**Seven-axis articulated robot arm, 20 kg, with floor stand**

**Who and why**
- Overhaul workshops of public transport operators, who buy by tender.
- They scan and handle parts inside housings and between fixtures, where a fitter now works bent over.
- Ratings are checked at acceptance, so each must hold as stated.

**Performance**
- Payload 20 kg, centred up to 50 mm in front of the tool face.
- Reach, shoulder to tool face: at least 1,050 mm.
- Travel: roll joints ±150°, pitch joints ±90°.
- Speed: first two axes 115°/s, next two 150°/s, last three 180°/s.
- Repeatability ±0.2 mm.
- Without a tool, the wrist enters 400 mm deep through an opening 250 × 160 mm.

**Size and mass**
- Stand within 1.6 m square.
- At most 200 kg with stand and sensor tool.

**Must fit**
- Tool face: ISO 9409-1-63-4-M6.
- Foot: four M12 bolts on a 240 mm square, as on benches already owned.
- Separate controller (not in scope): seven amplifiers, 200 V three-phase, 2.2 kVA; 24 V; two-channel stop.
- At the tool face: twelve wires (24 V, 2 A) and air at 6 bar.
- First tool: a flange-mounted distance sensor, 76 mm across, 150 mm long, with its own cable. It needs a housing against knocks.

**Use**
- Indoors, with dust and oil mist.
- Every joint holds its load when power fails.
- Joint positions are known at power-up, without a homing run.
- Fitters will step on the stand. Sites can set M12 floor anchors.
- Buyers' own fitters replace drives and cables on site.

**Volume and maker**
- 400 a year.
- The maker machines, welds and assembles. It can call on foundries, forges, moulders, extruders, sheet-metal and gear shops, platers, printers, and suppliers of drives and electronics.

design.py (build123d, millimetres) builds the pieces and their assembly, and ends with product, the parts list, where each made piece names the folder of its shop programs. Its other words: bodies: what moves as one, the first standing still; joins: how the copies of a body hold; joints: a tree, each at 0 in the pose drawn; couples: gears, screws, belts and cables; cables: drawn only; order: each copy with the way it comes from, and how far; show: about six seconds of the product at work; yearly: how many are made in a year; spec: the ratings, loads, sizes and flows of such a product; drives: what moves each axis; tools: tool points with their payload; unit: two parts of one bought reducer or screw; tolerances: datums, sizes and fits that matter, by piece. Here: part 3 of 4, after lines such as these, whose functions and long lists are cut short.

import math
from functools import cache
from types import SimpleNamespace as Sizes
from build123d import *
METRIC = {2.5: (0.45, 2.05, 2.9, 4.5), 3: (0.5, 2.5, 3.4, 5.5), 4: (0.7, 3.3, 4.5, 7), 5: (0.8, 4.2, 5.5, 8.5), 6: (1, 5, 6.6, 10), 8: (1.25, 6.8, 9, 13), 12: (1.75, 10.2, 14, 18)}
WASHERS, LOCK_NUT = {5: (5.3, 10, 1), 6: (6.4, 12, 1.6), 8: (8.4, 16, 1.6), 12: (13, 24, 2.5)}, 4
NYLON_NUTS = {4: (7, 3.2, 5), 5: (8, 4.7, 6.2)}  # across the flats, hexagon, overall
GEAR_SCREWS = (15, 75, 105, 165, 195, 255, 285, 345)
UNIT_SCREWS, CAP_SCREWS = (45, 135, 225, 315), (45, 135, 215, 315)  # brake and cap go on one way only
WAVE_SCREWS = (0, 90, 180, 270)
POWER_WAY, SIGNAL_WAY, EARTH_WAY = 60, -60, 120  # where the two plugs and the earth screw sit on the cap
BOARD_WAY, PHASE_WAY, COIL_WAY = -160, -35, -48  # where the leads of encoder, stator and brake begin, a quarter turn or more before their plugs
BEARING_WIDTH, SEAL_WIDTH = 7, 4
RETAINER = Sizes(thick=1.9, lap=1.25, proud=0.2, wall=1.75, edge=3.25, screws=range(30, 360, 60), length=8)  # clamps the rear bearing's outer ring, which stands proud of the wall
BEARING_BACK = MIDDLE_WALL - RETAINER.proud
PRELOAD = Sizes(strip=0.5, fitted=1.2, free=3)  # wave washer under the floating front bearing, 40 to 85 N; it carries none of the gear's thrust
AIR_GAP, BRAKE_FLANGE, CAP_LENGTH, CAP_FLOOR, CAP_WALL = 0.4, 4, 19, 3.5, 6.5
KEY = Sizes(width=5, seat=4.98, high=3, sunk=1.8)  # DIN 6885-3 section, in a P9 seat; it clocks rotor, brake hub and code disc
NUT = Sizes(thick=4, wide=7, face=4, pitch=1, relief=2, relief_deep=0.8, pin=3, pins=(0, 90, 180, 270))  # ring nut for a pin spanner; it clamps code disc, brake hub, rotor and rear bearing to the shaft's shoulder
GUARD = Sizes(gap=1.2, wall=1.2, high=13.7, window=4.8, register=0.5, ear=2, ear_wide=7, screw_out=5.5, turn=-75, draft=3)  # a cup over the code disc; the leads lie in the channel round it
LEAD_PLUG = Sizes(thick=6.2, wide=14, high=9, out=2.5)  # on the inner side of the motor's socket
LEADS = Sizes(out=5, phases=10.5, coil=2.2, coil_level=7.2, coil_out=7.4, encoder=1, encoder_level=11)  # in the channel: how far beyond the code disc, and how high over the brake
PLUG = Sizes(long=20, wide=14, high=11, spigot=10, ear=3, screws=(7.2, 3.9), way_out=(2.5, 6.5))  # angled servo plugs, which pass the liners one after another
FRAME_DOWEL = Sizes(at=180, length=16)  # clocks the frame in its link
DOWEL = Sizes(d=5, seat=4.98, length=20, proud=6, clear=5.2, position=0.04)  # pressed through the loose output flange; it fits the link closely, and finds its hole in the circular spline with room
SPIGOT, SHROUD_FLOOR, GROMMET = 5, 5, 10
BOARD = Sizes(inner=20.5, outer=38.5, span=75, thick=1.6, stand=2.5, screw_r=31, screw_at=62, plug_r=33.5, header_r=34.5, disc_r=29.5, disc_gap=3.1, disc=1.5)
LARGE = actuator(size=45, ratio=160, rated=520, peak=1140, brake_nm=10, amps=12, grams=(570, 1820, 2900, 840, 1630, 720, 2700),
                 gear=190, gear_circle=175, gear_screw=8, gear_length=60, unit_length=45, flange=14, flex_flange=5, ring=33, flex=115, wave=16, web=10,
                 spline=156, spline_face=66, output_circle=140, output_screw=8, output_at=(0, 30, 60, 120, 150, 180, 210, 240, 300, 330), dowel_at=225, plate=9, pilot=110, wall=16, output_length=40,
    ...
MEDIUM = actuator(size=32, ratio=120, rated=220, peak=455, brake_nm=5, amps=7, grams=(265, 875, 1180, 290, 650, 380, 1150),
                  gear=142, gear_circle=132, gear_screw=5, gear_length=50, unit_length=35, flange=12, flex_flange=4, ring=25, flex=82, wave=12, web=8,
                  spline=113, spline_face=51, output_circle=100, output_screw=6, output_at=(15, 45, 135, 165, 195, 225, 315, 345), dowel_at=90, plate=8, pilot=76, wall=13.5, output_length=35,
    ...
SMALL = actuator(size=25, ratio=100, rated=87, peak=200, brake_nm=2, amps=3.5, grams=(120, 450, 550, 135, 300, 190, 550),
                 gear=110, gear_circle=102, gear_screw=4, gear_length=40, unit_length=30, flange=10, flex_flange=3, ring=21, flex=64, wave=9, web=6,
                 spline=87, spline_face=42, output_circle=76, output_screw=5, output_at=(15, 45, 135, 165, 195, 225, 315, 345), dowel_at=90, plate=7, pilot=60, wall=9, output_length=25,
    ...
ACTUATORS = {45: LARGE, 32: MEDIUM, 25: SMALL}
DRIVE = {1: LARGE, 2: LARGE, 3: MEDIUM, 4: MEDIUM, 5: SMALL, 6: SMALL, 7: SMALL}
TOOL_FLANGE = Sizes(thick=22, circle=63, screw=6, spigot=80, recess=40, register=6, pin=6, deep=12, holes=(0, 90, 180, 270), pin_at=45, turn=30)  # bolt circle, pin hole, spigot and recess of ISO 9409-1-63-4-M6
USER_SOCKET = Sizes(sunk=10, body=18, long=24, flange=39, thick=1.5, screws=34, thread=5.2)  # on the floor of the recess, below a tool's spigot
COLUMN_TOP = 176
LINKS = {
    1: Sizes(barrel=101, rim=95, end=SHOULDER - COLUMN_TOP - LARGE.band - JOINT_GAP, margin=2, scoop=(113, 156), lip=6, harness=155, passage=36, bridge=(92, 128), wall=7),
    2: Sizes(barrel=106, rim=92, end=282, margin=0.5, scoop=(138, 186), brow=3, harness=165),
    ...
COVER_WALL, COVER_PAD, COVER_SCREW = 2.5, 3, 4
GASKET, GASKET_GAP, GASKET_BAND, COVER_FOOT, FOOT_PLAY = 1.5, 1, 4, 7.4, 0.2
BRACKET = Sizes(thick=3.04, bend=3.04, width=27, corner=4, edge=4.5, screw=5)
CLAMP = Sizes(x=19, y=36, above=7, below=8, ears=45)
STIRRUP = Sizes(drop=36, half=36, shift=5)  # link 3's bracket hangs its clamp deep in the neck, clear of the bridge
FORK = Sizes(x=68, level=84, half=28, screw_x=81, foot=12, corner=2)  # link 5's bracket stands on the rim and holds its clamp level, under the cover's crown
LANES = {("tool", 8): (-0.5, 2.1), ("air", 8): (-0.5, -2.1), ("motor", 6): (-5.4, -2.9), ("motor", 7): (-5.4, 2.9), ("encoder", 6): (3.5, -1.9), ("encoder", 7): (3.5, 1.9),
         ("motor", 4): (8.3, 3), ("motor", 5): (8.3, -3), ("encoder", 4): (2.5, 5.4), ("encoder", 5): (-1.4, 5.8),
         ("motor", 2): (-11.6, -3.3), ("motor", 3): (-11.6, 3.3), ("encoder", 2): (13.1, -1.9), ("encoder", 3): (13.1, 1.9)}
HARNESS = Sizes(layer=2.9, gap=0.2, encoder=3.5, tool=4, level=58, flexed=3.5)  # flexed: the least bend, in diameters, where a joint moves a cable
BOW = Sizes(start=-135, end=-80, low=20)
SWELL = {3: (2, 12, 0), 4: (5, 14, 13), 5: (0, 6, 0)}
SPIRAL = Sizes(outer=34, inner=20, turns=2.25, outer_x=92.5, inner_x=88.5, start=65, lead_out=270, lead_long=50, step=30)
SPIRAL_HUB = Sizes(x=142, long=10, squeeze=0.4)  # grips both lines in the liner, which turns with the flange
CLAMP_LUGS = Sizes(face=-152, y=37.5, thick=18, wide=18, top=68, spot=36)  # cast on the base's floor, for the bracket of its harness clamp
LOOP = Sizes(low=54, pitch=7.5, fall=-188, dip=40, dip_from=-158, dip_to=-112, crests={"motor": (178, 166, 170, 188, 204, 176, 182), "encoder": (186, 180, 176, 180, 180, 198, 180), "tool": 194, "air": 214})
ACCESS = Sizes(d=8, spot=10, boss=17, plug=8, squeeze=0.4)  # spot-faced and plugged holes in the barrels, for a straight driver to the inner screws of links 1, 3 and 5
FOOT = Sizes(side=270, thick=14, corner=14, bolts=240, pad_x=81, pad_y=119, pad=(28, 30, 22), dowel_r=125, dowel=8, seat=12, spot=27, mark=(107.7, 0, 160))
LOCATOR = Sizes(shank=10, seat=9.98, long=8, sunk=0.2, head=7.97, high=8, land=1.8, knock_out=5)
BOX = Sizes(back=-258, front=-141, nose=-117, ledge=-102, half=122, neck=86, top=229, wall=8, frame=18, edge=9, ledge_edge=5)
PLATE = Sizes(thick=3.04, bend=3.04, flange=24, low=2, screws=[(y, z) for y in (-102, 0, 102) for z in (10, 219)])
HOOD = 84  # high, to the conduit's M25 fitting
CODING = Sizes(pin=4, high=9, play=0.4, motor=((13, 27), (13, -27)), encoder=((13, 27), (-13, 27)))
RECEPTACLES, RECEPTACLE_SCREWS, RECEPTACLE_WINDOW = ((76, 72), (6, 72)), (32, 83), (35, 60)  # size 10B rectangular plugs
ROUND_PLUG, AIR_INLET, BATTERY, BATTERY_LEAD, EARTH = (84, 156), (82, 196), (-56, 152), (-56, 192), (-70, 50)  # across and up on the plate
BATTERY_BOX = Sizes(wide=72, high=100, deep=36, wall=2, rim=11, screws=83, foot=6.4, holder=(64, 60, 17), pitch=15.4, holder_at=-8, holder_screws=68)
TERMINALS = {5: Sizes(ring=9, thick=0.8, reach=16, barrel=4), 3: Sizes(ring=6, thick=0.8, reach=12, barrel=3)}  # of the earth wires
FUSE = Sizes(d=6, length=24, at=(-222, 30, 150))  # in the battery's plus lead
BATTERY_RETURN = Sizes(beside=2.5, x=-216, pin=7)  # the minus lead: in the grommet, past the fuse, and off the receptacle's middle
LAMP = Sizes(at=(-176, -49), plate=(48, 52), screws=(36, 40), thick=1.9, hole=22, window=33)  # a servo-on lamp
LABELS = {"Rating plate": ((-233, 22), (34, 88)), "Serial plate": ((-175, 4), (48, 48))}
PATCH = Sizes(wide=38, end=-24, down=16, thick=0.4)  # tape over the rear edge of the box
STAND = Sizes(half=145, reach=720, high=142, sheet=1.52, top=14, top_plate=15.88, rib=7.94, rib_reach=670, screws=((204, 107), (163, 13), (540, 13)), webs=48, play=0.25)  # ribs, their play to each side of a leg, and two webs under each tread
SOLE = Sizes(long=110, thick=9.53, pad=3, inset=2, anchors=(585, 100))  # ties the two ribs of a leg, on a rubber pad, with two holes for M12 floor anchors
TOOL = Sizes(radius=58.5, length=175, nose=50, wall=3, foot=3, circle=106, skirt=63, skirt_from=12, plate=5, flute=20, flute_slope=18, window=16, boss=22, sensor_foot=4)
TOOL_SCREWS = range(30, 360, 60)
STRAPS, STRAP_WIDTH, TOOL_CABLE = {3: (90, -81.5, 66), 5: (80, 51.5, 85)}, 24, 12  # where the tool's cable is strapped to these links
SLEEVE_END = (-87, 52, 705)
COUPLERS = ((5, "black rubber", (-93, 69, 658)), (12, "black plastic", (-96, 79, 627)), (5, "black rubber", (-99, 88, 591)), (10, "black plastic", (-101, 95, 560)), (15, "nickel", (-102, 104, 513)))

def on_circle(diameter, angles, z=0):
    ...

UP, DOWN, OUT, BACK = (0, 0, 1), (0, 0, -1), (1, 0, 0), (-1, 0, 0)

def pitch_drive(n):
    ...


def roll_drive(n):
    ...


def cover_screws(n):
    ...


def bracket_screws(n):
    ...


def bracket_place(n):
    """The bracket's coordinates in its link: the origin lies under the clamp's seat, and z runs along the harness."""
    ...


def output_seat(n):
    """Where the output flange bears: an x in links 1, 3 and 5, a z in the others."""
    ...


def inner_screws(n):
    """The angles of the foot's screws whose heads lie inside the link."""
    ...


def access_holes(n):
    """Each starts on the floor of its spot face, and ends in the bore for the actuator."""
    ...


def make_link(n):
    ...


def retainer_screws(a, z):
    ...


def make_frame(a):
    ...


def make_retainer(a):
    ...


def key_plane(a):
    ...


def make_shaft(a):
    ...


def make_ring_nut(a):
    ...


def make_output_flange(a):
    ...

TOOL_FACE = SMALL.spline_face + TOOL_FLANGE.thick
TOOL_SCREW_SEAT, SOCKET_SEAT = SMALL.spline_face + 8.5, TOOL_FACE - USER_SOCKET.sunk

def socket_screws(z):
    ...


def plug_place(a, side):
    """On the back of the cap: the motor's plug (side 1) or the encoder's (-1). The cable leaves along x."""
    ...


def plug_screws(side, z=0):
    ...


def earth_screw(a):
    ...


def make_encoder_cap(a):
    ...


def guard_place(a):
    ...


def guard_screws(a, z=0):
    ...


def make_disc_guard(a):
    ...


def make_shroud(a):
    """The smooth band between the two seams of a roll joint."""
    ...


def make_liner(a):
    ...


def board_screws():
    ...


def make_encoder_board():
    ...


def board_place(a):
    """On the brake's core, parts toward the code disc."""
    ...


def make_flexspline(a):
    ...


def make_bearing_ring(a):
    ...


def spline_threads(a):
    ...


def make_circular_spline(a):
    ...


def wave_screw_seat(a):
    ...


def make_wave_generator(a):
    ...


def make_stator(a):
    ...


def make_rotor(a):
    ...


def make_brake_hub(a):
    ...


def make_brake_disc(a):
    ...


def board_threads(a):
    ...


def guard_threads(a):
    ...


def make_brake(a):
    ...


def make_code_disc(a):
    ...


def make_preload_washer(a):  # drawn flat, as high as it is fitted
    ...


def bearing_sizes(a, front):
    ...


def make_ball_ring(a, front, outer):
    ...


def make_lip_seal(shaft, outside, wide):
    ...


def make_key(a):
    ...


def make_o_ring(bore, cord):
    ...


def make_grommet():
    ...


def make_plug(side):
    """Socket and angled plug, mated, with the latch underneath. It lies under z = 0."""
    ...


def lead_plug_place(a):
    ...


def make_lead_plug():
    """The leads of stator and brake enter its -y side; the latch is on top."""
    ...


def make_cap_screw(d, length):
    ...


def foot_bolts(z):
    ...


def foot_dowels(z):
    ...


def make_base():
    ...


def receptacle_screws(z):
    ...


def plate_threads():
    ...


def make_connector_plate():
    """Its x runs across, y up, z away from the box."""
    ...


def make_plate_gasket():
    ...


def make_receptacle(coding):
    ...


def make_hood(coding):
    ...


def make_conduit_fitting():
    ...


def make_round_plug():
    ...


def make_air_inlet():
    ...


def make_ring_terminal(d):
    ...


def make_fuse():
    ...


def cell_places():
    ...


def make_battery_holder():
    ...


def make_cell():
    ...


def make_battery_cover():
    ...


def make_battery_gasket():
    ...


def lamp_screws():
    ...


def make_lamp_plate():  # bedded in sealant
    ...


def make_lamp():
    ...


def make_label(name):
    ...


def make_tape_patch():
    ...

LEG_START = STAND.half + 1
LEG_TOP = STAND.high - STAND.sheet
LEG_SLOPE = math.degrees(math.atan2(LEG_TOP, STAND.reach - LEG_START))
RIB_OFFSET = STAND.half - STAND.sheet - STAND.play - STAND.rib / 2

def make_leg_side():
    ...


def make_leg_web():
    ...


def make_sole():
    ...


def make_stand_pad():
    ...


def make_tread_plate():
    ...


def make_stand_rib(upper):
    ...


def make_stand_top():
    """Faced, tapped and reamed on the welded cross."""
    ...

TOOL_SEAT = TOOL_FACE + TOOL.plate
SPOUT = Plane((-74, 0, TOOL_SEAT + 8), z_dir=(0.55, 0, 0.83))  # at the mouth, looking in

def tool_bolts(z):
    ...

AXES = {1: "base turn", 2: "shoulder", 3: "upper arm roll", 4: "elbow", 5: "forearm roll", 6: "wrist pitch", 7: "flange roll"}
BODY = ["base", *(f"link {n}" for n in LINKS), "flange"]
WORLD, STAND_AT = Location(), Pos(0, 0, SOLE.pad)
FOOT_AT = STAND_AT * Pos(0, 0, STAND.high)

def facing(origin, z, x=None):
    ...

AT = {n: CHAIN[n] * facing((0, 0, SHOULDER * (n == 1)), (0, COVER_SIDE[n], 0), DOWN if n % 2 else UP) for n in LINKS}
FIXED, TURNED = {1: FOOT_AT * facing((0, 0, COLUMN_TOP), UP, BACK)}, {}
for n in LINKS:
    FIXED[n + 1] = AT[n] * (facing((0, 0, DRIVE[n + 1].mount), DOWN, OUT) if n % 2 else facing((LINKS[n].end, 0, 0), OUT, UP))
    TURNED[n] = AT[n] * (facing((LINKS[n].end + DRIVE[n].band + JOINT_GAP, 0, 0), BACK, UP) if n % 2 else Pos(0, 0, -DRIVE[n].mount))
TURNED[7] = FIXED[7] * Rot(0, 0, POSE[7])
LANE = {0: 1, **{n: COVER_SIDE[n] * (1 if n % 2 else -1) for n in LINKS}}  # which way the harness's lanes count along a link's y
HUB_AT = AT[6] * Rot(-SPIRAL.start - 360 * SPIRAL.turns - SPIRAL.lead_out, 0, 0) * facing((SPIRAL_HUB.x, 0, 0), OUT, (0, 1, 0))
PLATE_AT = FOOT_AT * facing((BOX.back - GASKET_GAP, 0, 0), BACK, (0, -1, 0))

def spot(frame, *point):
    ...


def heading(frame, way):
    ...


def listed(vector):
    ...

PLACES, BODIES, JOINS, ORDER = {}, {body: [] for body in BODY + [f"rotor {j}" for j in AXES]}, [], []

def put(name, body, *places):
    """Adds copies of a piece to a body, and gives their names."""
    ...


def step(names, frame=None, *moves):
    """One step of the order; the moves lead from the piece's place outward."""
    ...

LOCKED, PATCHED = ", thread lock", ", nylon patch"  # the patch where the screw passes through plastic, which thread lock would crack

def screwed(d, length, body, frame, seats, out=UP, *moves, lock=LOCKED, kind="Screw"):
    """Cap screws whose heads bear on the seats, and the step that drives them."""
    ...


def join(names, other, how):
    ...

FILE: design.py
def build_stand():
    s, legs = STAND, [STAND_AT * Rot(0, 0, turn) for turn in range(0, 360, 90)]
    ribs = [facing((0, side * RIB_OFFSET + s.rib / 2, 0), (0, -1, 0), OUT) for side in (1, -1)]
    lower, upper = put("Lower rib", "base", *[legs[0] * at for at in ribs]), put("Upper rib", "base", *[legs[1] * at for at in ribs])
    top = put("Stand top", "base", STAND_AT * Pos(0, 0, s.high - s.top))
    soles, pins = put("Stand sole", "base", *legs), [put(name, "base", FOOT_AT * Pos(p))[0] for name, p in zip(("Locating pin", "Diamond pin"), foot_dowels(-LOCATOR.sunk))]
    join(lower + upper, top, "weld")
    for rib in upper:
        join(lower, [rib], "weld")
    ORDER.extend([step(lower), step(upper, WORLD, (0, 0, s.high)), step(top, WORLD, (0, 0, 30)), step(soles, WORLD, (0, 0, 50)), step(join(pins, top, "press"), WORLD, (0, 0, 30))])
    for i, (leg, sole) in enumerate(zip(legs, soles), 1):
        join(lower if i % 2 else upper, [sole], "weld")
        ORDER.append(step(join(put("Stand pad", "base", leg * Pos(0, 0, -SOLE.pad)), [sole], "glue"), leg, (SOLE.long + 20, 0, 0)))
        tread = put("Tread plate", "base", leg * Pos(LEG_START, 0, LEG_TOP) * Rot(0, LEG_SLOPE, 0))
        upright = lambda y: [leg * facing((0, s.sheet / 2 + side * y, 0), (0, -1, 0), OUT) for side in (1, -1)]
        sides = join(put("Leg side", "base", *upright(s.half - s.sheet / 2)) + put("Leg web", "base", *upright(s.webs)), tread, "weld")
        ORDER.extend([{"group": f"leg {i}", "steps": [step(sides), step(tread, WORLD, (0, 0, 30))]}, step([f"@leg {i}"], WORLD, (0, 0, s.high + 20))])
    for leg in legs:
        for side in (1, -1):
            out = Vector(0, side, 0)
            seats = [Vector(x, side * s.half, z) for x, z in s.screws]
            ORDER.append(step(put("Washer M8", "base", *[leg * facing(seat, out) for seat in seats]), leg, out * 5))
            ORDER.append(step(put("Leg screw, thread lock", "base", *[leg * facing(seat + out * WASHERS[8][2], out) for seat in seats]), leg, out * 14))


def clamp_steps(bracket, body, a, travel=36):
    """The harness clamp on its bracket."""
    return [step(put(f"Harness clamp {a.size}", body, bracket * Pos(0, 0, BRACKET.thick)), bracket, (0, 0, travel)),
            screwed(3, 6, body, bracket, [(0, side * CLAMP.ears / 2, BRACKET.thick + 2) for side in (1, -1)], UP, (0, 0, travel), lock=PATCHED)]


def build_base():
    ORDER.append(step(put("Base", "base", FOOT_AT), WORLD, (0, 0, 40)))
    ORDER.append(step(put("Washer M12", "base", *[FOOT_AT * Pos(p) for p in foot_bolts(FOOT.seat)]), WORLD, (0, 0, 10)))
    ORDER.append(step(put("Foot bolt, thread lock", "base", *[FOOT_AT * Pos(p) for p in foot_bolts(FOOT.seat + WASHERS[12][2])]), WORLD, (0, 0, 40)))
    for name, (at, _) in LABELS.items():
        ORDER.append(step(join(put(name, "base", FOOT_AT * Pos(*at, BOX.top)), ["Base-1"], "glue"), WORLD, (0, 0, 20)))
    lamp = FOOT_AT * Pos(*LAMP.at, BOX.top)
    ORDER.append({"group": "lamp", "steps": [step(put("Lamp plate", "base", lamp)), step(put("Servo lamp", "base", lamp), lamp, (0, 0, 40)), step(put("Lock nut M22", "base", lamp * Pos(0, 0, -LOCK_NUT)), lamp, (0, 0, -40))]})
    ORDER.extend([step(["@lamp"], lamp, (0, 0, 50)), step(put("Lamp screw, thread lock", "base", *[lamp * Pos(x, y, LAMP.thick) for x, y in lamp_screws()]), lamp, (0, 0, 40))])


def close_base():
    """With the arm built and the harness threaded, its clamp and J1's plugs are reached through the rear opening. The plate goes on after that, then the battery and its cover."""
    t, plate = PLATE.thick, PLATE_AT
    sockets, battery = [plate * Pos(*at, t) for at in RECEPTACLES], plate * Pos(*BATTERY, t)
    holder = battery * Pos(0, BATTERY_BOX.holder_at)
    bracket = FOOT_AT * facing((CLAMP_LUGS.face, 0, HARNESS.level), BACK, UP)
    ORDER.extend([step(put("Base harness bracket", "base", bracket), bracket, (0, 0, 160)), screwed(COVER_SCREW, 10, "base", bracket, [(0, side * CLAMP_LUGS.y, BRACKET.thick) for side in (1, -1)], UP, (0, 0, 160)),
                  *clamp_steps(bracket, "base", LARGE, 160)])
    panel = [step(put("Connector plate", "base", plate))]
    for names, at in zip((("Receptacle", "Plug hood"), ("Encoder receptacle", "Encoder plug hood")), sockets):
        panel.append(step([put(name, "base", at)[0] for name in names], plate, (0, 0, 40)))
    panel += [screwed(4, 16, "base", plate, receptacle_screws(t + 4), lock=""), step(put("Nylon nut M4", "base", *[plate * facing(p, DOWN) for p in receptacle_screws(0)]), plate, (0, 0, -20)),
              step(put("Conduit fitting", "base", *[at * Pos(0, 0, HOOD) for at in sockets]), plate, (0, 0, 30))]
    for name, at, d in (("Round plug", ROUND_PLUG, 22), ("Air inlet", AIR_INLET, 14)):
        panel += [step(put(name, "base", plate * Pos(*at)), plate, (0, 0, 30)), step(put(f"Lock nut M{d}", "base", plate * Pos(*at, -LOCK_NUT)), plate, (0, 0, -30))]
    earth = plate * facing((*EARTH, 0), DOWN, OUT)
    panel += [step(join(put("Grommet", "base", plate * Pos(*BATTERY_LEAD)), ["Connector plate-1"], "snap"), plate, (0, 0, -10)), screwed(5, 12, "base", plate, [(*EARTH, t)], lock=""),
              step(put("Earth terminal", "base", earth), earth, (0, 0, 20)), step(put("Nylon nut M5", "base", earth * Pos(0, 0, TERMINALS[5].thick)), earth, (0, 0, 20)),
              step(put("Battery holder", "base", holder), plate, (0, 0, 30)), screwed(3, 6, "base", plate, [h.at + Vector(0, 0, 2) for h in plate_threads()[1]], lock=PATCHED)]
    ORDER.extend([step(put("Battery fuse", "base", FOOT_AT * facing(FUSE.at, DOWN)), plate, (0, 0, 60)),
                  step(put("Plate gasket", "base", plate * Pos(0, 0, -GASKET_GAP)), plate, (0, 0, 20)), step(put("Washer M5", "base", *[plate * Pos(*at, -GASKET_GAP) for at in PLATE.screws]), plate, (0, 0, 20)),
                  {"group": "panel", "steps": panel}, step(["@panel"], plate, (0, 0, 40)), screwed(5, 10, "base", plate, [(*at, t) for at in PLATE.screws]),
                  step(join(put("Cell", "base", *[holder * facing((x, -25.15, 9), (0, 1, 0)) for x, _ in cell_places()]), ["Battery holder-1"], "snap"), plate, (0, 0, 30)),
                  step(put("Battery gasket", "base", battery), plate, (0, 0, 30)), step(put("Battery cover", "base", battery * Pos(0, 0, GASKET_GAP)), plate, (0, 0, 40)),
                  screwed(3, 8, "base", plate, [h.at + Vector(0, 0, GASKET_GAP + 2.5) for h in plate_threads()[0]], lock=PATCHED),
                  step(join(put("Tape patch", "base", FOOT_AT), ["Base-1"], "glue"), WORLD, (0, -20, 20))])


MOTORS, GEARS, BRAKES = {}, {}, {}


def earth_way_in(a):
    """Where the earth core leaves the motor's plug."""
    return plug_place(a, 1).position + Vector(-PLUG.long / 2, -PLUG.way_out[0], -TERMINALS[3].barrel / 2 - 0.2)


def earth_place(a):
    toward = earth_way_in(a) - earth_screw(a)
    return facing(earth_screw(a), DOWN, (toward.X, toward.Y, 0))


def build_actuator(j):
    """Built on the bench from the frame's middle wall outward, then screwed into its link."""
    a, at, out = DRIVE[j], FIXED[j], TURNED[j]
    still, moved, rotor, size = BODY[j - 1], BODY[j], f"rotor {j}", a.size
    front, rear = (0, 0, 150), (0, 0, -150)
    frame, shaft = put(f"Frame {size}", still, at), put(f"Shaft {size}", rotor, at)

    def bearing(end, z):
        inner = join(put(f"{end} bearing inner ring {size}", rotor, at * Pos(0, 0, z)), shaft, "press")
        return step(put(f"{end} bearing outer ring {size}", still, at * Pos(0, 0, z)) + inner, at, rear)

    ORDER.append({"group": f"shaft {j}", "steps": [step(shaft), bearing("Front", a.front_seat)]})
    steps = [step(frame), step(join(put("Dowel 5x16", still, at * Pos(on_circle(a.gear_circle, [FRAME_DOWEL.at], -DOWEL.proud)[0])), frame, "press"), at, front),
             step(join(put(f"Oil seal {size}", still, at * Pos(0, 0, a.land_front - a.oil_seal[1])), frame, "press"), at, front),
             step(put(f"Preload washer {size}", still, at * Pos(0, 0, a.land_front)), at, front), step([f"@shaft {j}"], at, front), bearing("Rear", BEARING_BACK),
             step(put(f"Bearing retainer {size}", still, at * Pos(0, 0, BEARING_BACK - RETAINER.thick)), at, rear),
             screwed(a.retainer_screw, RETAINER.length, still, at, retainer_screws(a, BEARING_BACK - RETAINER.thick), DOWN, rear)]
    MOTORS[j] = join(put(f"Stator {size}", still, at), frame, "glue") + put(f"Rotor {size}", rotor, at)
    BRAKES[j] = put(f"Brake {size}", still, at) + put(f"Brake hub {size}", rotor, at) + put(f"Brake disc {size}", rotor, at)
    set_screw = put(f"Set screw M3x6{LOCKED}", still, at * facing((0.02 - a.stator / 2 - 6, 0, a.stack_mid), BACK))
    steps += [step(join(put(f"Key {size}", rotor, at * Location(key_plane(a))), shaft, "press"), at, (KEY.high, 0, 0), rear),
              step(MOTORS[j][:1], at, rear), step(set_screw, at, (-a.housing / 2, 0, 0)), step(MOTORS[j][1:], at, rear), step(BRAKES[j], at, rear),
              step(put("Encoder board", still, at * board_place(a)), at, rear), screwed(2.5, 6, still, at * board_place(a), [p + Vector(0, 0, BOARD.thick) for p in board_screws()], kind="Button screw"),
              step(put(f"Code disc {size}", rotor, at), at, rear), step(put(f"Ring nut {size}{LOCKED}", rotor, at * Pos(0, 0, a.code_back)), at, (0, 0, -20)),
              step(put(f"Disc guard {size}", still, at * guard_place(a)), at, rear), screwed(2.5, 6, still, at * guard_place(a), guard_screws(a, GUARD.ear), lock=PATCHED)]
    cap = put(f"Encoder cap {size}", still, at)
    plugs = put("Motor plug", still, at * plug_place(a, 1)) + put("Encoder plug", still, at * plug_place(a, -1))
    GEARS[j] = put(f"Wave generator {size}", rotor, at) + put(f"Circular spline {size}", moved, out) + put(f"Flexspline {size}", still, at) + put(f"Cross roller ring {size}", still, at)
    # The sockets go on the loose cap. Held 50 mm off and turned a quarter back, it leaves room to plug in both leads; turning it home lays them into the channel.
    ORDER.append({"group": f"cap {j}", "steps": [
        step(cap), step(plugs, at, (0, 0, -20)), screwed(2.5, 6, still, at, [plug_place(a, side).position + p for side in (1, -1) for p in plug_screws(side, -PLUG.ear)], DOWN, lock=PATCHED),
        step(put("Motor lead plug", still, at * lead_plug_place(a)), at, (0, 0, 30))]})
    steps += [step([f"@cap {j}"], at, rear), screwed(3, 30, still, at, on_circle(a.cap_circle, CAP_SCREWS, a.back), DOWN),
              step(put("Motor earth terminal", still, at * earth_place(a)), at, (0, 0, -20)), screwed(3, 6, still, at, [earth_screw(a) - Vector(0, 0, TERMINALS[3].thick)], DOWN, lock=PATCHED),
              step(put(f"Frame O-ring {size}", still, at * Pos(0, 0, a.flange + 0.4)), at, front), step(GEARS[j], at, front),
              screwed(a.wave_screw, a.wave_length, rotor, at, on_circle(a.wave_circle, WAVE_SCREWS, wave_screw_seat(a)))]
    floor = SHROUD_FLOOR * (j % 2)
    if floor:
        steps.append(step(put("Flange shroud" if j == 7 else f"Shroud {size}", still, at), at, front))
    flange = put("Tool flange" if j == 7 else f"Output flange {size}", moved, out)
    seal = join(put(f"Lip seal {size}", moved, out * Pos(0, 0, a.spline_face + 1) * Rot(180, 0, 0)), flange, "press")
    liner = join(put(f"Liner {size}", moved, out), flange, "snap")
    dowel = join(put("Dowel 5x20", moved, out * Pos(on_circle(a.output_circle, [a.dowel_at], a.output + DOWEL.proud - DOWEL.length)[0])), flange, "press")
    # Before the output flange shuts the gear's chamber, the teeth, the wave generator's bearing, the flexspline's bore and both seal lips are packed with strain wave gear grease
    steps += [screwed(a.gear_screw, a.unit_length + floor, still, at, on_circle(a.gear_circle, UNIT_SCREWS, a.ring_face + floor)),
              step(put(f"Output O-ring {size}", moved, out * Pos(0, 0, a.spline_face - 0.25)), at, front), step([f"@output {j}"], at, (0, 0, 170))]
    ORDER.extend([{"group": f"output {j}", "steps": [step(flange), step(dowel, at, (0, 0, -30)), step(seal, at, (0, 0, -20)), step(liner, at, (0, 0, 170))]}, {"group": f"actuator {j}", "steps": steps},
                  step([f"@actuator {j}"], at, (0, 0, PLUG.high + 10 - a.back)), screwed(a.gear_screw, a.gear_length, still, at, on_circle(a.gear_circle, GEAR_SCREWS, a.ring_face))])


def build_link(n):
    a, k, body, out, inner = DRIVE[n], LINKS[n], BODY[n], TURNED[n], inner_screws(n)
    seats = lambda angles: on_circle(a.output_circle, angles, a.output + a.wall)
    washers = lambda places, *moves: step(put(f"Output washer M{a.output_screw}", body, *[out * Pos(p) for p in places]), out, *moves)
    screws = lambda places, *moves: screwed(a.output_screw, a.output_length, body, out, [p + Vector(0, 0, a.washer[2]) for p in places], UP, *moves)
    outer = seats([t for t in a.output_at if t not in inner])
    ORDER.extend([step(put(f"Link {n}", body, AT[n]), out, (0, 0, 100)), washers(outer, (0, 0, 90)), screws(outer, (0, 0, 90))])
    for seat in sorted(seats(inner), key=lambda p: round(p.X)):  # deepest first; laid in through the open barrel, and driven through the access holes
        middle, free = Vector(0.62 * k.rim + 2 - seat.X, -seat.Y, 0), a.output_length + 2
        ORDER.extend([washers([seat], (0, 0, 5), middle, (120, 0, 0)), screws([seat], (0, 0, free), middle, (0, 0, output_seat(n) - a.wall - free), (120, 0, 0))])
    if inner:
        ORDER.append(step(join(put("Access plug", body, *[AT[n] * facing(h.at, OUT) for h in access_holes(n)]), [f"Link {n}-1"], "press"), AT[n], (-30, 0, 0)))


def close_link(n):
    k, body = LINKS[n], BODY[n]
    rim = AT[n] * Pos(0, 0, k.rim)
    bracket = AT[n] * bracket_place(n)
    ORDER.extend([step(put(f"Harness bracket {n}", body, bracket), rim, (0, 0, 20)), screwed(COVER_SCREW, 8, body, rim, [(x, y, BRACKET.thick) for x, y in bracket_screws(n)]), *clamp_steps(bracket, body, pitch_drive(n)),
                  step(put(f"Cover gasket {n}", body, rim), rim, (0, 0, 30)), step(put(f"Cover {n}", body, rim * Pos(0, 0, GASKET_GAP)), rim, (0, 0, 40)),
                  screwed(COVER_SCREW, 10, body, rim, [(x, y, GASKET_GAP + COVER_PAD) for x, y in cover_screws(n)], UP, (0, 0, 60), lock=PATCHED)])


def build_flange():
    at = TURNED[7]
    ORDER.extend([screwed(SMALL.output_screw, 20, "flange", at, on_circle(SMALL.output_circle, SMALL.output_at, TOOL_SCREW_SEAT)),
                  step(join(put("Spiral hub", "flange", HUB_AT), ["Liner 25-3"], "press"), at, (0, 0, 120)),
                  step(put("User connector", "flange", at), at, (0, 0, 50)), screwed(2.5, 6, "flange", at, socket_screws(SOCKET_SEAT + USER_SOCKET.thick))])


def build_tool():
    at, f, front = TURNED[7], TOOL_FLANGE, (0, 0, 200)
    ORDER.extend([step(put("Dowel 6x16", "flange", at * Pos(on_circle(f.circle, [f.pin_at + f.turn], TOOL_FACE - f.deep)[0])), at, (0, 0, 30)),
                  step(put("Tool adapter", "flange", at), at, front), step(put("Tool sensor", "flange", at), at, front), screwed(f.screw, 20, "flange", at, tool_bolts(TOOL_SEAT + TOOL.sensor_foot), UP, front),
                  step(put("Tool shell", "flange", at), at, front), *[screwed(4, 8, "flange", at, [p], UP, (0, 0, 8.3), (p.X, p.Y, 0), lock=PATCHED) for p in on_circle(TOOL.circle, TOOL_SCREWS, TOOL_SEAT + TOOL.foot)],
                  {"put": join(put("Tape band", "flange", at), ["Tool adapter-1"], "glue"), "in_place": "wound"}])
    for n in STRAPS:
        ORDER.append({"put": join(put(f"Cable strap {n}", BODY[n], AT[n]), [f"Link {n}-1"], "tie"), "in_place": "wound"})


build_stand()
build_base()
for j in AXES:
    build_actuator(j)
    if j in LINKS:
        build_link(j)
build_flange()
close_base()
for n in LINKS:
    close_link(n)
build_tool()


# ================================================================ cables
def routed(d, finish, bend, corners):
    """A cable that runs straight from corner to corner, (body, point), and takes each on an arc; a corner may have its own radius."""
    spots = [corner[1] for corner in corners]
    ways = [(q - p).normalized() for p, q in zip(spots, spots[1:])]
    found = [(corners[0][0], spots[0], ways[0])]
    for (body, p, *own), before, after in zip(corners[1:], ways, ways[1:]):
        half, radius = math.radians(before.get_angle(after)) / 2, max([bend, *own])
        run, bulge = radius * math.tan(half), radius / math.cos(half) - radius
        found += [(body, p - before * run, before), (body, p + (after - before).normalized() * bulge, (before + after).normalized()), (body, p + after * run, after)] if half > 0.2 else [(body, p, (before + after).normalized())]
    found.append((corners[-1][0], spots[-1], ways[-1]))
    kept = [point for point, following in zip(found, found[1:]) if (following[1] - point[1]).length > 0.5] + found[-1:]
    return {"d": d, "finish": finish, "through": [[body, listed(p), listed(way)] for body, p, way in kept]}


def hanging(d, finish, points, first, last):
    """A loose cable through (body, point), with the directions at its two ends."""
    chords = [q - p for (_, p), (_, q) in zip(points, points[1:])]
    ways = [first] + [(u.normalized() * v.length + v.normalized() * u.length).normalized() for u, v in zip(chords, chords[1:])] + [last]
    return {"d": d, "finish": finish, "through": [[body, listed(p), listed(way)] for (body, p), way in zip(points, ways)]}


@cache
def lanes():
    """Each cable's diameter, lane and layer."""
    return {(kind, j): (DRIVE[j].lead if kind == "motor" else HARNESS.encoder if kind == "encoder" else HARNESS.tool, *place) for (kind, j), place in LANES.items()}


def in_link(n, *points):
    return [(BODY[n], spot(AT[n] if n else FOOT_AT, *p)) for p in points]


def in_base(*points):
    return in_link(0, *points)


def service_loop(kind, j, bend, fall):
    """From the cable's place on the connector plate, up and over to where it falls again. The user lines begin high up, and loop across the box."""
    if j in AXES:
        row = (j - 1) // 2
        u, z, deep, crest = RECEPTACLES[kind == "encoder"][0] + (8 if j % 2 else -8), LOOP.low + LOOP.pitch * row, 14, LOOP.crests[kind][j - 1]
    else:
        row, (u, z), deep, crest = 3, *((ROUND_PLUG, 17) if kind == "tool" else (AIR_INLET, 15)), LOOP.crests[kind]
    x = BOX.back - GASKET_GAP - PLATE.thick + deep
    rise = x + bend + 1 + LOOP.pitch * (3 - row)
    return in_base((x, -u, z), (rise, -u, z), *([(rise, -u, crest)] if j in AXES else [(rise, u, crest), (fall[0], u, crest)]), (*fall, crest))


def middle_line(n):
    """The harness in the base or a link: x, z and radius of its corners."""
    if n == 0:
        return [(LOOP.fall, HARNESS.level + 40, 0), (LOOP.fall, HARNESS.level, LARGE.bend - 5), (BOW.start, HARNESS.level, LARGE.bend), (BOW.end, BOW.low, LARGE.bend),
                (0, BOW.low, LARGE.bend), (0, COLUMN_TOP + LARGE.back + 6, 0)]
    k, a, b = LINKS[n], pitch_drive(n), roll_drive(n)
    top, (up, out, back) = k.rim + BRACKET.thick + CLAMP.above, SWELL.get(n, (0, 0, 0))
    if n % 2:
        x, z = (k.harness + STIRRUP.shift, top - STIRRUP.drop) if n == 3 else (k.harness, k.rim)
        crest = FORK.level if n == 5 else max(top, a.mount - a.back + 1) + a.bend + HARNESS.layer + up
        return [(output_seat(n) + 4, 0, 0), (x, 0, b.bend), (x, z, 0), (x + out, crest, a.bend), (0, crest, a.bend), (0, a.mount - a.back - 6, 0)]
    crest = top + max(a.bend, HARNESS.flexed * a.lead) + HARNESS.layer + up
    return [(0, output_seat(n) - 4, 0), (0, crest, a.bend), (k.harness + out, crest, a.bend), (k.harness - back + (out + back) * k.rim / crest, k.rim, 0), (k.harness - back, 0, b.bend), (k.end + b.back + 10, 0, 0)]


def in_lane(n, d, lane, layer):
    """The corners of one cable, beside the middle line."""
    line = middle_line(n)
    ways = [Vector(q[0] - p[0], 0, q[1] - p[1]).normalized() for p, q in zip(line, line[1:])]
    sides = [Vector(0, LANE[n], 0).cross(way) for way in ways]
    places = [Vector(x, LANE[n] * lane, z) + (u + v) / (1 + u.dot(v)) * layer for (x, z, _), u, v in zip(line, sides[:1] + sides, sides + sides[-1:])]
    return [(*corner, max(radius, HARNESS.flexed * d)) for corner, (*_, radius) in zip(in_link(n, *places), line)]


def halfway(j, entry, leaving):
    """In a liner the harness turns evenly from one link's plane to the next."""
    z = heading(FIXED[j], UP)
    centre = FIXED[j].position + z * ((entry + leaving) / 2 - FIXED[j].position).dot(z)
    return BODY[j], centre + ((entry + leaving) / 2 - centre).normalized() * (entry - centre - z * (entry - centre).dot(z)).length


def spiral_line(angle):
    """The line between tool cable and air tube in link 6, so many degrees on from the spiral's outer end."""
    k = SPIRAL
    share, ease = angle / (360 * k.turns), math.cos(math.pi / 2 * max(angle - 360 * k.turns, 0) / k.lead_out)
    x, r = k.outer_x + (k.inner_x - k.outer_x) * share + k.lead_long * (1 - ease), (k.outer + (k.inner - k.outer) * share) * ease ** 2
    return Vector(x, 0, r).rotate(Axis.X, -k.start - angle)


def in_spiral(angle, layer):
    """One of the two lines."""
    along, outward = spiral_line(angle + 0.1) - spiral_line(angle - 0.1), Vector(UP).rotate(Axis.X, -SPIRAL.start - angle)
    return spot(AT[6], spiral_line(angle) + outward.cross(along).normalized() * layer)

def to_flange(d, finish, corners, layer):
    """A user line goes on from link 6's clamp, round the spiral and through its hub to the socket."""
    angles = range(0, round(360 * SPIRAL.turns) + SPIRAL.lead_out + 1, SPIRAL.step)
    coil = [(in_spiral(t, layer), (in_spiral(t + 0.1, layer) - in_spiral(t - 0.1, layer)).normalized()) for t in angles]
    (body, in_clamp, _), (start, way), bend = corners[-1], coil[0], HARNESS.flexed * d
    lead_in = [in_clamp + heading(AT[6], DOWN) * bend, start - way * bend / 2, start]
    cable, axis = routed(d, finish, 3.2 * d, corners + [(body, p, bend) for p in lead_in]), listed(heading(HUB_AT, UP))
    socket = LINKS[6].end + SOCKET_SEAT - USER_SOCKET.long - SPIRAL_HUB.x
    cable["through"] += [[body, listed(p), listed(way)] for p, way in coil[1:]] + [["flange", listed(spot(HUB_AT, layer, 0, z)), axis] for z in (0, socket)]
    return cable


def harness_cable(kind, j):
    """One unbroken cable from the connector plate, through the bore and the clamp of every joint on its way, to the plug of axis j or the flange's socket."""
    d, lane, layer = lanes().get((kind, j), (LARGE.lead if kind == "motor" else HARNESS.encoder, 0, 0))
    bend, last = 3.2 * d, min(j - 1, 6)
    if j > 1:
        fall = in_lane(0, d, lane, layer)[0][1]
        corners = service_loop(kind, j, bend, (fall.X, fall.Y))
    else:  # beside the clamp, and the longest loop of all, so that the plate never pulls on these plugs
        y = spot(FIXED[1] * plug_place(LARGE, 1 if kind == "motor" else -1), 0, 0, 0).Y
        corners = service_loop(kind, j, bend, (LOOP.dip_from, y)) + in_base((LOOP.dip_from, y, LOOP.dip), (LOOP.dip_to, y, LOOP.dip))
    for n in range(last + 1 if j > 1 else 0):
        run = in_lane(n, d, lane, layer)
        corners += ([halfway(n, corners[-1][1], run[0][1])] if n else []) + (run[:3 if n in (1, 3) else 4] if n == last else run)
    if j not in AXES:
        return to_flange(d, CABLE_FINISHES[kind], corners, layer)
    side = 1 if kind == "motor" else -1
    plug = FIXED[j] * plug_place(DRIVE[j], side) * Pos(PLUG.long / 2, side * PLUG.way_out[0], -PLUG.way_out[1])
    above, below = BRACKET.thick + CLAMP.above + bend + 3, BRACKET.thick - CLAMP.below - 0.7 * bend  # clear of clamp and bridge before it bends
    if last == 5:
        corners += in_link(5, (FORK.x + below, LANE[5] * lane, FORK.level + layer))
    elif j > 1:
        beyond = {1: above, 3: STIRRUP.drop + bend}.get(last, below)
        corners.append((BODY[last], corners[-1][1] + heading(AT[last], UP) * beyond))
    return routed(d, CABLE_FINISHES[kind], bend, corners + [(BODY[last], spot(plug, x, 0, 0)) for x in (0.8 * bend, 0)])


def in_channel(j, d, finish, r, start, end, root, level, rise=None):
    """A lead that rises from its root at one angle, and lies round the disc guard as far as another; there it may rise to the cap."""
    a, bend = DRIVE[j], 3 * d
    z, lean = a.core_back - level, math.degrees(bend / r)
    at = lambda angle, height, on, back: [BODY[j - 1], listed(spot(FIXED[j] * Rot(0, 0, angle), r, 0, height)), listed(heading(FIXED[j] * Rot(0, 0, angle), Vector(0, on, -back).normalized()))]
    first, last, sag = start + lean, end - lean * bool(rise), 1 - math.sqrt(0.5)
    points = [at(start, root, 0, 1), at(start, z + bend, 0, 1), at(start + sag * lean, z + sag * bend, 1, 1)] + [at(first + (last - first) * i / 4, z, 1, 0) for i in range(5)]
    return {"d": d, "finish": finish, "through": points + ([at(end, rise, 0, 1)] if rise else [])}


def leads(j):
    """Inside an actuator: three phases and the brake's pair to the lead plug, and the encoder socket's flat pigtail to the board's header. Outside: the earth core, from the motor's plug to its screw."""
    a, t, k = DRIVE[j], TERMINALS[3], LEADS
    plug = lambda r: POWER_WAY - math.degrees(math.asin(LEAD_PLUG.wide / 2 / r))
    r, turns = a.disc_r + k.out, a.stack_mid - a.stack / 2 - a.winding
    return ([in_channel(j, a.core, "orange rubber", r + p.X, PHASE_WAY + math.degrees(p.Y / r), plug(r + p.X), turns, k.phases - p.Y) for p in on_circle(1.2 * a.core, (60, 180, 300))]
            + [in_channel(j, k.coil, "red rubber", a.disc_r + k.coil_out, COIL_WAY, plug(a.disc_r + k.coil_out), a.core_back, k.coil_level),
               in_channel(j, k.encoder, "green rubber", BOARD.header_r + a.board_shift, BOARD_WAY, SIGNAL_WAY, a.brake_back - BOARD.stand - BOARD.thick, k.encoder_level, a.back + CAP_FLOOR),
               routed(a.core, "#b5c400 rubber", 0, [(BODY[j - 1], spot(FIXED[j], p)) for p in (earth_way_in(a), spot(earth_place(a), t.reach, 0, t.barrel / 2 + 0.2))])])


def panel_wires():
    """The battery's plus lead with its fuse, its minus lead, and earth, which come off with the plate; the lamp's lead has a loop of its own."""
    (power, z), (signal, _), inside = *RECEPTACLES, BOX.back - GASKET_GAP - PLATE.thick + 14
    outside, (u, up), (x, y, top) = inside - 14 - 12, BATTERY_LEAD, FUSE.at
    root, r = BATTERY[1] + BATTERY_BOX.holder_at + BATTERY_BOX.holder[1] / 2, BATTERY_RETURN
    battery = in_base((outside, -u, root), (outside, -u, up), (x, -u, up), (x, y, up), FUSE.at)
    minus = in_base((outside, r.beside - u, root), (outside, r.beside - u, up), (r.x, r.beside - u, up), (r.x, y, up), (r.x, y, z + 34), (inside + 7, r.pin - signal, z + 18), (inside, r.pin - signal, z + 18))
    lug = Vector(BOX.back - GASKET_GAP + TERMINALS[5].barrel / 2 + 0.2, -EARTH[0] - TERMINALS[5].reach, EARTH[1])
    return [routed(2, "red rubber", 6, battery), routed(2, "red rubber", 6, in_base((x, y, top - FUSE.length), (x, y, z + 40), (inside + 7, 13 - signal, z + 24), (inside, 13 - signal, z + 24))),
            routed(2, "black rubber", 6, minus),
            routed(3, "black rubber", 10, in_base((*LAMP.at, BOX.top - 34), (*LAMP.at, 184), (LAMP.at[0], -104, 184), (LAMP.at[0], -104, 20), (inside + 11, -104, 20), (inside + 11, -power - 14, z + 24), (inside, -power - 14, z + 24))),
            routed(3, "#b5c400 rubber", 10, in_base(lug, lug - Vector(0, 12, 0), (x, 28, z - 26), (x, -power, z - 26), (inside, -power, z - 26)))]


def outside_cables():
    rear, floor = Vector(BACK), lambda *points: [("base", Vector(p)) for p in points]
    mouth = lambda at, z: [("base", spot(PLATE_AT, *at, z))]
    strapped = lambda n: in_link(n, *[Vector(STRAPS[n]) + Vector(side * STRAP_WIDTH / 2, 0, 0) for side in (-1, 1)])
    spout_at, strap = TURNED[7] * Location(SPOUT), STRAPS[3][0]
    tool = ([("flange", spot(spout_at, 0, 0, z)) for z in (88, 30, 0)] + [("flange", Vector(-495, 150, 1060)), ("flange", Vector(-480, 154, 968)), ("link 6", Vector(-412, 156, 921)), ("link 6", Vector(-330, 135, 968))]
            + in_link(5, (STRAPS[5][0] - 48, 58, 90)) + strapped(5) + [("link 4", spot(AT[3], *p)) for p in ((162, -195, 42), (246, -146, 62))]
            + in_link(3, (278, -112, 98), (228, -90, 132), (strap - 12, -81, 138), (strap - 38, -81, 127), (strap - 48, -81, 102), (strap - 38, -81, 77)) + strapped(3) + in_link(3, (strap + 120, -88, 56))
            + [("link 2", Vector(-63, 6, 797)), ("link 1", Vector(SLEEVE_END))])
    ends = [("link 1", Vector(p)) for p in (SLEEVE_END, *(end for *_, end in COUPLERS))]
    down = lambda i: (ends[i + 1][1] - ends[i][1]).normalized()
    away, conduit = Vector(-0.6, 0.8, 0), PLATE.thick + HOOD + 48
    return [hanging(28, "black plastic", mouth(RECEPTACLES[0], conduit) + floor((-555, -74, 180), (-700, -10, 120), (-864, 175, 55), (-1053, 405, 14)), rear, away),
            hanging(28, "black plastic", mouth(RECEPTACLES[1], conduit) + floor((-517, -6, 180), (-669, 22, 125), (-817, 190, 75), (-1054, 457, 14)), rear, away),
            hanging(14, "black rubber", mouth(ROUND_PLUG, 90) + floor((-442, -78, 270), (-545, -40, 185), (-615, 40, 80), (-665, 266, 16), (-765, 345, 7), (-910, 385, 7)), rear, Vector(-0.9, 0.44, 0)),
            hanging(TOOL_CABLE, "black rubber", tool, -heading(spout_at, UP), down(0)), *[routed(d, finish, 0, ends[i:i + 2]) for i, (d, finish, _) in enumerate(COUPLERS)],
            hanging(TOOL_CABLE, "black rubber", ends[-1:] + floor((-82, 146, 320), (-186, 228, 122), (-350, 265, 7), (-1000, 440, 7)), down(-2), Vector(-0.9, 0.44, 0))]


CABLE_FINISHES = {"motor": "orange rubber", "encoder": "green rubber", "tool": "grey rubber", "air": "blue plastic"}
CABLES = [harness_cable(kind, j) for kind, j in (("motor", 1), ("encoder", 1), *lanes())]
CABLES += [lead for j in AXES for lead in leads(j)] + panel_wires() + outside_cables()


# ================================================================ list of pieces
ARM_PAINT, COVER_PAINT, STEEL, BAR = "#c9cdbd paint", "#23308f paint", "blackened steel", "aluminium 6061-T6"
SCREW_STANDARDS = {"Screw": "ISO4762", "Set screw": "ISO4026", "Button screw": "ISO7380"}


def made(name, material, finish, folder=None, **more):
    return {name: {"folder": (folder or name).lower().replace(" ", "_"), "material": material, "finish": finish, **more}}


def bought(name, sold_as, material, finish, grams, tapped=(), **more):
    threads = [{"male": False, "d": h.d, "pitch": METRIC[h.d][0], "from": listed(h.at), "to": listed(h.at + h.way * h.depth)} for h in tapped]
    return {name: {"bought": sold_as, "material": material, "finish": finish, "grams": grams, **({"threads": threads} if threads else {}), **more}}


def fine_thread(d, male, z0, z1, pitch=1):
    return [{"male": male, "d": d, "pitch": pitch, "from": [0, 0, z0], "to": [0, 0, z1]}]


def actuator_pieces(a):
    s, (flex, ring, spline, wave, stator, rotor, brake) = a.size, a.grams
    gear = f"strain wave reducer size {s} ratio {a.ratio}, hat type, with cross roller bearing"
    motor = f"frameless servo motor {a.stator} x {a.stack}, 200 V {a.amps} A peak"
    hold = f"spring-applied brake 24 V 12 W, {a.brake_nm} Nm, hollow, with splined hub and labyrinth"
    found = [made(f"Frame {s}", BAR, "aluminium"), made(f"Shaft {s}", "alloy steel 42CrMo4", "steel", threads=fine_thread(a.shaft, True, a.shaft_back, a.code_back, NUT.pitch)),
             made(f"Output flange {s}", "steel C45", STEEL), made(f"Encoder cap {s}", BAR, "aluminium"),
             made(f"Shroud {s}", BAR, ARM_PAINT), made(f"Liner {s}", "acetal (POM)", "white plastic"), made(f"Bearing retainer {s}", "structural steel S355", "zinc steel"),
             made(f"Ring nut {s}{LOCKED}", "steel C45", STEEL, f"Ring nut {s}", threads=fine_thread(a.shaft, False, 0, -NUT.thick, NUT.pitch)), made(f"Disc guard {s}", "PC-ABS V0", "black plastic"),
             bought(f"Flexspline {s}", gear, "steel", "steel", flex), bought(f"Cross roller ring {s}", gear, "steel", "steel", ring),
             bought(f"Circular spline {s}", gear, "steel", "steel", spline, spline_threads(a)), bought(f"Wave generator {s}", gear, "steel", "steel", wave),
             bought(f"Stator {s}", motor, "steel", "copper", stator), bought(f"Rotor {s}", motor, "steel", "steel", rotor),
             bought(f"Brake {s}", hold, "steel", "zinc steel", round(0.88 * brake), board_threads(a) + guard_threads(a)),
             bought(f"Brake hub {s}", hold, "steel", "steel", round(0.07 * brake)), bought(f"Brake disc {s}", hold, "steel", STEEL, round(0.05 * brake)),
             bought(f"Code disc {s}", f"reflective absolute encoder code disc {2 * a.disc_r:g}, with a half-turn track in mirror and matt black, on a keyed hub", "aluminium", "chrome", s),
             bought(f"Lip seal {s}", f"shaft seal FKM {a.shaft} x {a.seal} x {SEAL_WIDTH}", "rubber FKM", "black rubber", 2),
             bought(f"Oil seal {s}", f"shaft seal FKM {a.journal} x {a.oil_seal[0]} x {a.oil_seal[1]}", "rubber FKM", "black rubber", 2),
             bought(f"Preload washer {s}", f"wave spring washer for a {a.front_bearing} bearing, {a.waves} waves, {PRELOAD.strip} thick, {PRELOAD.free} high when free", "spring steel", STEEL, round(a.front_bearing / 30, 1)),
             bought(f"Key {s}", f"parallel key DIN 6885-3 {KEY.width} x {KEY.high} x {a.key}", "steel", "steel", round(a.key / 9)),
             bought(f"Harness clamp {s}", f"split cable clamp {CLAMP.x} x {CLAMP.y}, with rubber insert for the size {s} harness", "PA6", "black plastic", 10),
             {f"Frame O-ring {s}": {"bought": f"ORING {a.spline + 1}x1.5"}, f"Output O-ring {s}": {"bought": f"ORING {a.flex + 2}x1"}}]
    for front, end in enumerate(("Rear", "Front")):
        bore, outside, wide = bearing_sizes(a, front)
        ball = f"ball bearing {a.bearing_names[front]}-2Z {bore} x {outside} x {wide}"
        found += [bought(f"{end} bearing {ring} ring {s}", ball, "steel", "steel", round(share * bore * wide)) for ring, share in (("outer", 0.11), ("inner", 0.04))]
    return found


PIECES = [made("Base", "cast iron", ARM_PAINT), made("Connector plate", "mild steel S235", "#a89a3c zinc steel"), made("Plate gasket", "foam", "black rubber"), made("Battery cover", "ABS", "white plastic"),
          made("Battery gasket", "foam", "black rubber"), made("Base harness bracket", "mild steel S235", "zinc steel"),
          made("Lamp plate", "mild steel S235", "#8a7a48 zinc steel"), *[made(name, "aluminium 5052-H32", "#4a4248 paint") for name in LABELS],
          made("Lower rib", "mild steel S235", "zinc steel"), made("Upper rib", "mild steel S235", "zinc steel"), made("Stand top", "mild steel S235", "zinc steel"),
          made("Stand sole", "mild steel S235", "zinc steel"), made("Stand pad", "rubber NBR", "black rubber"), made("Leg web", "stainless steel 304", "stainless steel"),
          made("Leg side", "stainless steel 304", "stainless steel"), made("Tread plate", "stainless steel 304", "stainless steel"),
          made("Tool flange", "steel C45", STEEL), made("Flange shroud", BAR, "black paint", "Shroud 25"), made("Encoder board", "FR4", "green plastic"),
          made("Tool adapter", BAR, "aluminium"), made("Tool shell", "resin", "#14408c paint")]
for n in LINKS:
    PIECES += [made(f"Link {n}", "aluminium A356", ARM_PAINT), made(f"Cover {n}", "ABS", COVER_PAINT), made(f"Cover gasket {n}", "foam", "black rubber"), made(f"Harness bracket {n}", "mild steel S235", "zinc steel")]
for a in ACTUATORS.values():
    PIECES += actuator_pieces(a)
PIECES += [{name: {"bought": f"{standard} {name.removeprefix(kind).split(',')[0].strip()}"}} for name in sorted(PLACES) for kind, standard in SCREW_STANDARDS.items() if name.startswith(kind)]
PIECES += [{f"Output washer M{a.output_screw}": {"bought": f"ISO7089 M{a.output_screw}"}} for a in ACTUATORS.values()]  # hardened, 300 HV, under screws of class 12.9
PIECES += [{f"Washer M{d}": {"bought": f"ISO7089 M{d}"}} for d in (5, 8, 12)] + [{f"Nylon nut M{d}": {"bought": f"ISO10511 M{d}"}} for d in NYLON_NUTS]
PIECES += [{name: {"bought": sold_as}} for name, sold_as in (("Foot bolt, thread lock", "ISO4017 M12x30"), ("Cell", "CELL AA"))]
PIECES += [{name: {"bought": name.replace("Dowel", "ISO2338")}} for name in sorted(PLACES) if name.startswith("Dowel")]
PIECES += [{f"{name} screw{LOCKED}": {"bought": f"ISO4762 {size}", "finish": "stainless steel"}} for name, size in (("Leg", "M8x12"), ("Lamp", "M4x8"))]
PIECES += [bought("Grommet", "rubber grommet 8 x 10", "rubber", "black rubber", 0.2),
           *[bought(name, f"hardened locating pin, {head} head {FOOT.dowel} e7 x {LOCATOR.high}, shank {LOCATOR.shank} m6 x {LOCATOR.long}", "steel", "steel", 8) for name, head in (("Locating pin", "round"), ("Diamond pin", "diamond"))],
           bought("Earth terminal", "ring terminal M5, 1.5 mm2", "copper", "tin", 1), bought("Battery fuse", "in-line resettable fuse 0.5 A 30 V, sleeved", "PVC", "black plastic", 1),
           bought("Motor earth terminal", "ring terminal M3, 0.75 mm2", "copper", "tin", 0.5), bought("Access plug", f"blanking plug for an {ACCESS.d} mm hole", "TPE", "#c9cdbd plastic", 0.4),
           *[bought(name, "keyed servo motor feed-through with angled outer plug and latching inner plug, 6 poles (three phases, earth, brake), 250 V 12 A", "PBT-GF30 V0", "black plastic", grams)
             for name, grams in (("Motor plug", 8), ("Motor lead plug", 2))],
           bought("Encoder plug", "keyed encoder connector, angled, mated pair, 5 poles and screen, 30 V 1 A, with a pigtail to a JST SH plug", "PBT-GF30 V0", "black plastic", 6),
           bought("Spiral hub", f"slit cable gland insert for a {SMALL.liner_bore} bore, {SPIRAL_HUB.long} long, two holes {HARNESS.tool}", "rubber NBR", "black rubber", 3),
           bought("User connector", "round flanged socket, 12 pins and air, 24 V 2 A, with cable collet", "brass", "nickel", 40),
           bought("Conduit fitting", "conduit fitting M25 for 28 mm conduit", "PA6", "black plastic", 40, threads=fine_thread(25, True, 0, -9)),
           bought("Round plug", "round connector, 12 pins, mated pair, 24 V 2 A", "brass", "black plastic", 90, threads=fine_thread(22, True, 0, -13)),
           bought("Air inlet", "bulkhead air fitting M14 x 1, with dust cap", "brass", "black plastic", 40, threads=fine_thread(14, True, 0, -11)),
           bought("Servo lamp", "panel lamp 22 mm, LED 24 V 0.5 W", "PC", "#b9a7c4 plastic", 25, threads=fine_thread(22, True, 0, -20)),
           *[bought(f"Lock nut M{d}", f"lock nut M{d} x 1", "brass", "nickel", d // 3, threads=fine_thread(d, False, 0, LOCK_NUT)) for d in (14, 22)],
           bought("Battery holder", "battery holder for 4 AA cells, 3 V (two strings of two in parallel), with a red and a black lead", "PP", "black plastic", 20),
           bought("Tool sensor", "distance sensor head, flange mounted, 24 V 5 W", "aluminium", "black paint", 600), bought("Tape band", "cloth tape 50 wide", "fabric", "black fabric", 15, flexible=True),
           bought("Tape patch", f"cloth tape {PATCH.wide} wide", "fabric", "black fabric", 1, flexible=True),
           *[bought(f"Cable strap {n}", "cloth tape 24 wide", "fabric", "black fabric", 12, flexible=True) for n in STRAPS]]
for receptacle, hood, insert in (("Receptacle", "Plug hood", "42 pins on the robot, 250 V 10 A each, coding A"), ("Encoder receptacle", "Encoder plug hood", "42 gold sockets on the robot, for 5 V signals, coding B")):
    sold_as = f"rectangular connector size 10B, {insert}, housing with lever, gasket and hood"
    PIECES += [bought(receptacle, sold_as, "aluminium", "aluminium", 160), bought(hood, sold_as, "aluminium", "aluminium", 260, threads=fine_thread(25, False, HOOD, HOOD - 10))]


def copies(name, shape):
    return [at * shape for at in PLACES[name]]


if __name__ == "__main__":
    assembly = Compound(children=[
        *copies("Lower rib", make_stand_rib(False)),  # Lower rib
        *copies("Upper rib", make_stand_rib(True)),  # Upper rib
        *copies("Stand top", make_stand_top()),  # Stand top
        *copies("Tread plate", make_tread_plate()),  # Tread plate
        *copies("Leg side", make_leg_side()),  # Leg side
        *copies("Leg web", make_leg_web()),  # Leg web
        *copies("Stand sole", make_sole()),  # Stand sole
        *copies("Stand pad", make_stand_pad()),  # Stand pad
        *copies("Leg screw, thread lock", make_cap_screw(8, 12)),  # Leg screw, thread lock
        *copies("Base", make_base()),  # Base
        *copies("Rating plate", make_label("Rating plate")),  # Rating plate
        *copies("Serial plate", make_label("Serial plate")),  # Serial plate
        *copies("Lamp plate", make_lamp_plate()),  # Lamp plate
        *copies("Servo lamp", make_lamp()),  # Servo lamp
        *copies("Lamp screw, thread lock", make_cap_screw(4, 8)),  # Lamp screw, thread lock
        *copies("Connector plate", make_connector_plate()),  # Connector plate
        *copies("Receptacle", make_receptacle(CODING.motor)),  # Receptacle
        *copies("Encoder receptacle", make_receptacle(CODING.encoder)),  # Encoder receptacle
        *copies("Plug hood", make_hood(CODING.motor)),  # Plug hood
        *copies("Encoder plug hood", make_hood(CODING.encoder)),  # Encoder plug hood
        *copies("Conduit fitting", make_conduit_fitting()),  # Conduit fitting
        *copies("Round plug", make_round_plug()),  # Round plug
        *copies("Air inlet", make_air_inlet()),  # Air inlet
        *copies("Grommet", make_grommet()),  # Grommet
        *copies("Earth terminal", make_ring_terminal(5)),  # Earth terminal
        *copies("Tape patch", make_tape_patch()),  # Tape patch
        *copies("Battery holder", make_battery_holder()),  # Battery holder
        *copies("Battery fuse", make_fuse()),  # Battery fuse
        *copies("Plate gasket", make_plate_gasket()),  # Plate gasket
        *copies("Cell", make_cell()),  # Cell
        *copies("Battery gasket", make_battery_gasket()),  # Battery gasket
        *copies("Battery cover", make_battery_cover()),  # Battery cover
        *copies("Frame 45", make_frame(LARGE)),  # Frame 45
        *copies("Shaft 45", make_shaft(LARGE)),  # Shaft 45
        *copies("Front bearing inner ring 45", make_ball_ring(LARGE, True, False)),  # Front bearing inner ring 45
        *copies("Front bearing outer ring 45", make_ball_ring(LARGE, True, True)),  # Front bearing outer ring 45
        *copies("Rear bearing inner ring 45", make_ball_ring(LARGE, False, False)),  # Rear bearing inner ring 45
        *copies("Rear bearing outer ring 45", make_ball_ring(LARGE, False, True)),  # Rear bearing outer ring 45
        *copies("Preload washer 45", make_preload_washer(LARGE)),  # Preload washer 45
        *copies("Oil seal 45", make_lip_seal(LARGE.journal, *LARGE.oil_seal)),  # Oil seal 45
        *copies("Lip seal 45", make_lip_seal(LARGE.shaft, LARGE.seal, SEAL_WIDTH)),  # Lip seal 45
        *copies("Stator 45", make_stator(LARGE)),  # Stator 45
        *copies("Rotor 45", make_rotor(LARGE)),  # Rotor 45
        *copies("Brake 45", make_brake(LARGE)),  # Brake 45
        *copies("Brake disc 45", make_brake_disc(LARGE)),  # Brake disc 45
        *copies("Motor plug", make_plug(1)),  # Motor plug
        *copies("Motor lead plug", make_lead_plug()),  # Motor lead plug
        *copies("Encoder plug", make_plug(-1)),  # Encoder plug
        *copies("Motor earth terminal", make_ring_terminal(3)),  # Motor earth terminal
        *copies("Encoder board", make_encoder_board()),  # Encoder board
        *copies("Brake hub 45", make_brake_hub(LARGE)),  # Brake hub 45
        *copies("Bearing retainer 45", make_retainer(LARGE)),  # Bearing retainer 45
        *copies("Key 45", make_key(LARGE)),  # Key 45
        *copies("Code disc 45", make_code_disc(LARGE)),  # Code disc 45
        *copies("Ring nut 45, thread lock", make_ring_nut(LARGE)),  # Ring nut 45, thread lock
        *copies("Disc guard 45", make_disc_guard(LARGE)),  # Disc guard 45
        *copies("Encoder cap 45", make_encoder_cap(LARGE)),  # Encoder cap 45
        *copies("Wave generator 45", make_wave_generator(LARGE)),  # Wave generator 45
        *copies("Circular spline 45", make_circular_spline(LARGE)),  # Circular spline 45
        *copies("Flexspline 45", make_flexspline(LARGE)),  # Flexspline 45
        *copies("Cross roller ring 45", make_bearing_ring(LARGE)),  # Cross roller ring 45
        *copies("Frame O-ring 45", make_o_ring(LARGE.spline + 1, 1.5)),  # Frame O-ring 45
        *copies("Shroud 45", make_shroud(LARGE)),  # Shroud 45
        *copies("Output flange 45", make_output_flange(LARGE)),  # Output flange 45
        *copies("Liner 45", make_liner(LARGE)),  # Liner 45
        *copies("Output O-ring 45", make_o_ring(LARGE.flex + 2, 1)),  # Output O-ring 45
        *copies("Link 1", make_link(1)),  # Link 1
        *copies("Link 2", make_link(2)),  # Link 2
        *copies("Frame 32", make_frame(MEDIUM)),  # Frame 32
        *copies("Shaft 32", make_shaft(MEDIUM)),  # Shaft 32
        *copies("Front bearing inner ring 32", make_ball_ring(MEDIUM, True, False)),  # Front bearing inner ring 32
        *copies("Front bearing outer ring 32", make_ball_ring(MEDIUM, True, True)),  # Front bearing outer ring 32
        *copies("Rear bearing inner ring 32", make_ball_ring(MEDIUM, False, False)),  # Rear bearing inner ring 32
        *copies("Rear bearing outer ring 32", make_ball_ring(MEDIUM, False, True)),  # Rear bearing outer ring 32
        *copies("Preload washer 32", make_preload_washer(MEDIUM)),  # Preload washer 32
        *copies("Oil seal 32", make_lip_seal(MEDIUM.journal, *MEDIUM.oil_seal)),  # Oil seal 32
        *copies("Lip seal 32", make_lip_seal(MEDIUM.shaft, MEDIUM.seal, SEAL_WIDTH)),  # Lip seal 32
        *copies("Stator 32", make_stator(MEDIUM)),  # Stator 32
        *copies("Rotor 32", make_rotor(MEDIUM)),  # Rotor 32
        *copies("Brake 32", make_brake(MEDIUM)),  # Brake 32
        *copies("Brake disc 32", make_brake_disc(MEDIUM)),  # Brake disc 32
        *copies("Brake hub 32", make_brake_hub(MEDIUM)),  # Brake hub 32
        *copies("Bearing retainer 32", make_retainer(MEDIUM)),  # Bearing retainer 32
        *copies("Key 32", make_key(MEDIUM)),  # Key 32
        *copies("Code disc 32", make_code_disc(MEDIUM)),  # Code disc 32
        *copies("Ring nut 32, thread lock", make_ring_nut(MEDIUM)),  # Ring nut 32, thread lock
        *copies("Disc guard 32", make_disc_guard(MEDIUM)),  # Disc guard 32
        *copies("Encoder cap 32", make_encoder_cap(MEDIUM)),  # Encoder cap 32
        *copies("Wave generator 32", make_wave_generator(MEDIUM)),  # Wave generator 32
        *copies("Circular spline 32", make_circular_spline(MEDIUM)),  # Circular spline 32
        *copies("Flexspline 32", make_flexspline(MEDIUM)),  # Flexspline 32
        *copies("Cross roller ring 32", make_bearing_ring(MEDIUM)),  # Cross roller ring 32
        *copies("Frame O-ring 32", make_o_ring(MEDIUM.spline + 1, 1.5)),  # Frame O-ring 32
        *copies("Shroud 32", make_shroud(MEDIUM)),  # Shroud 32
        *copies("Output flange 32", make_output_flange(MEDIUM)),  # Output flange 32
        *copies("Liner 32", make_liner(MEDIUM)),  # Liner 32
        *copies("Output O-ring 32", make_o_ring(MEDIUM.flex + 2, 1)),  # Output O-ring 32
        *copies("Link 3", make_link(3)),  # Link 3
        *copies("Link 4", make_link(4)),  # Link 4
        *copies("Frame 25", make_frame(SMALL)),  # Frame 25
        *copies("Shaft 25", make_shaft(SMALL)),  # Shaft 25
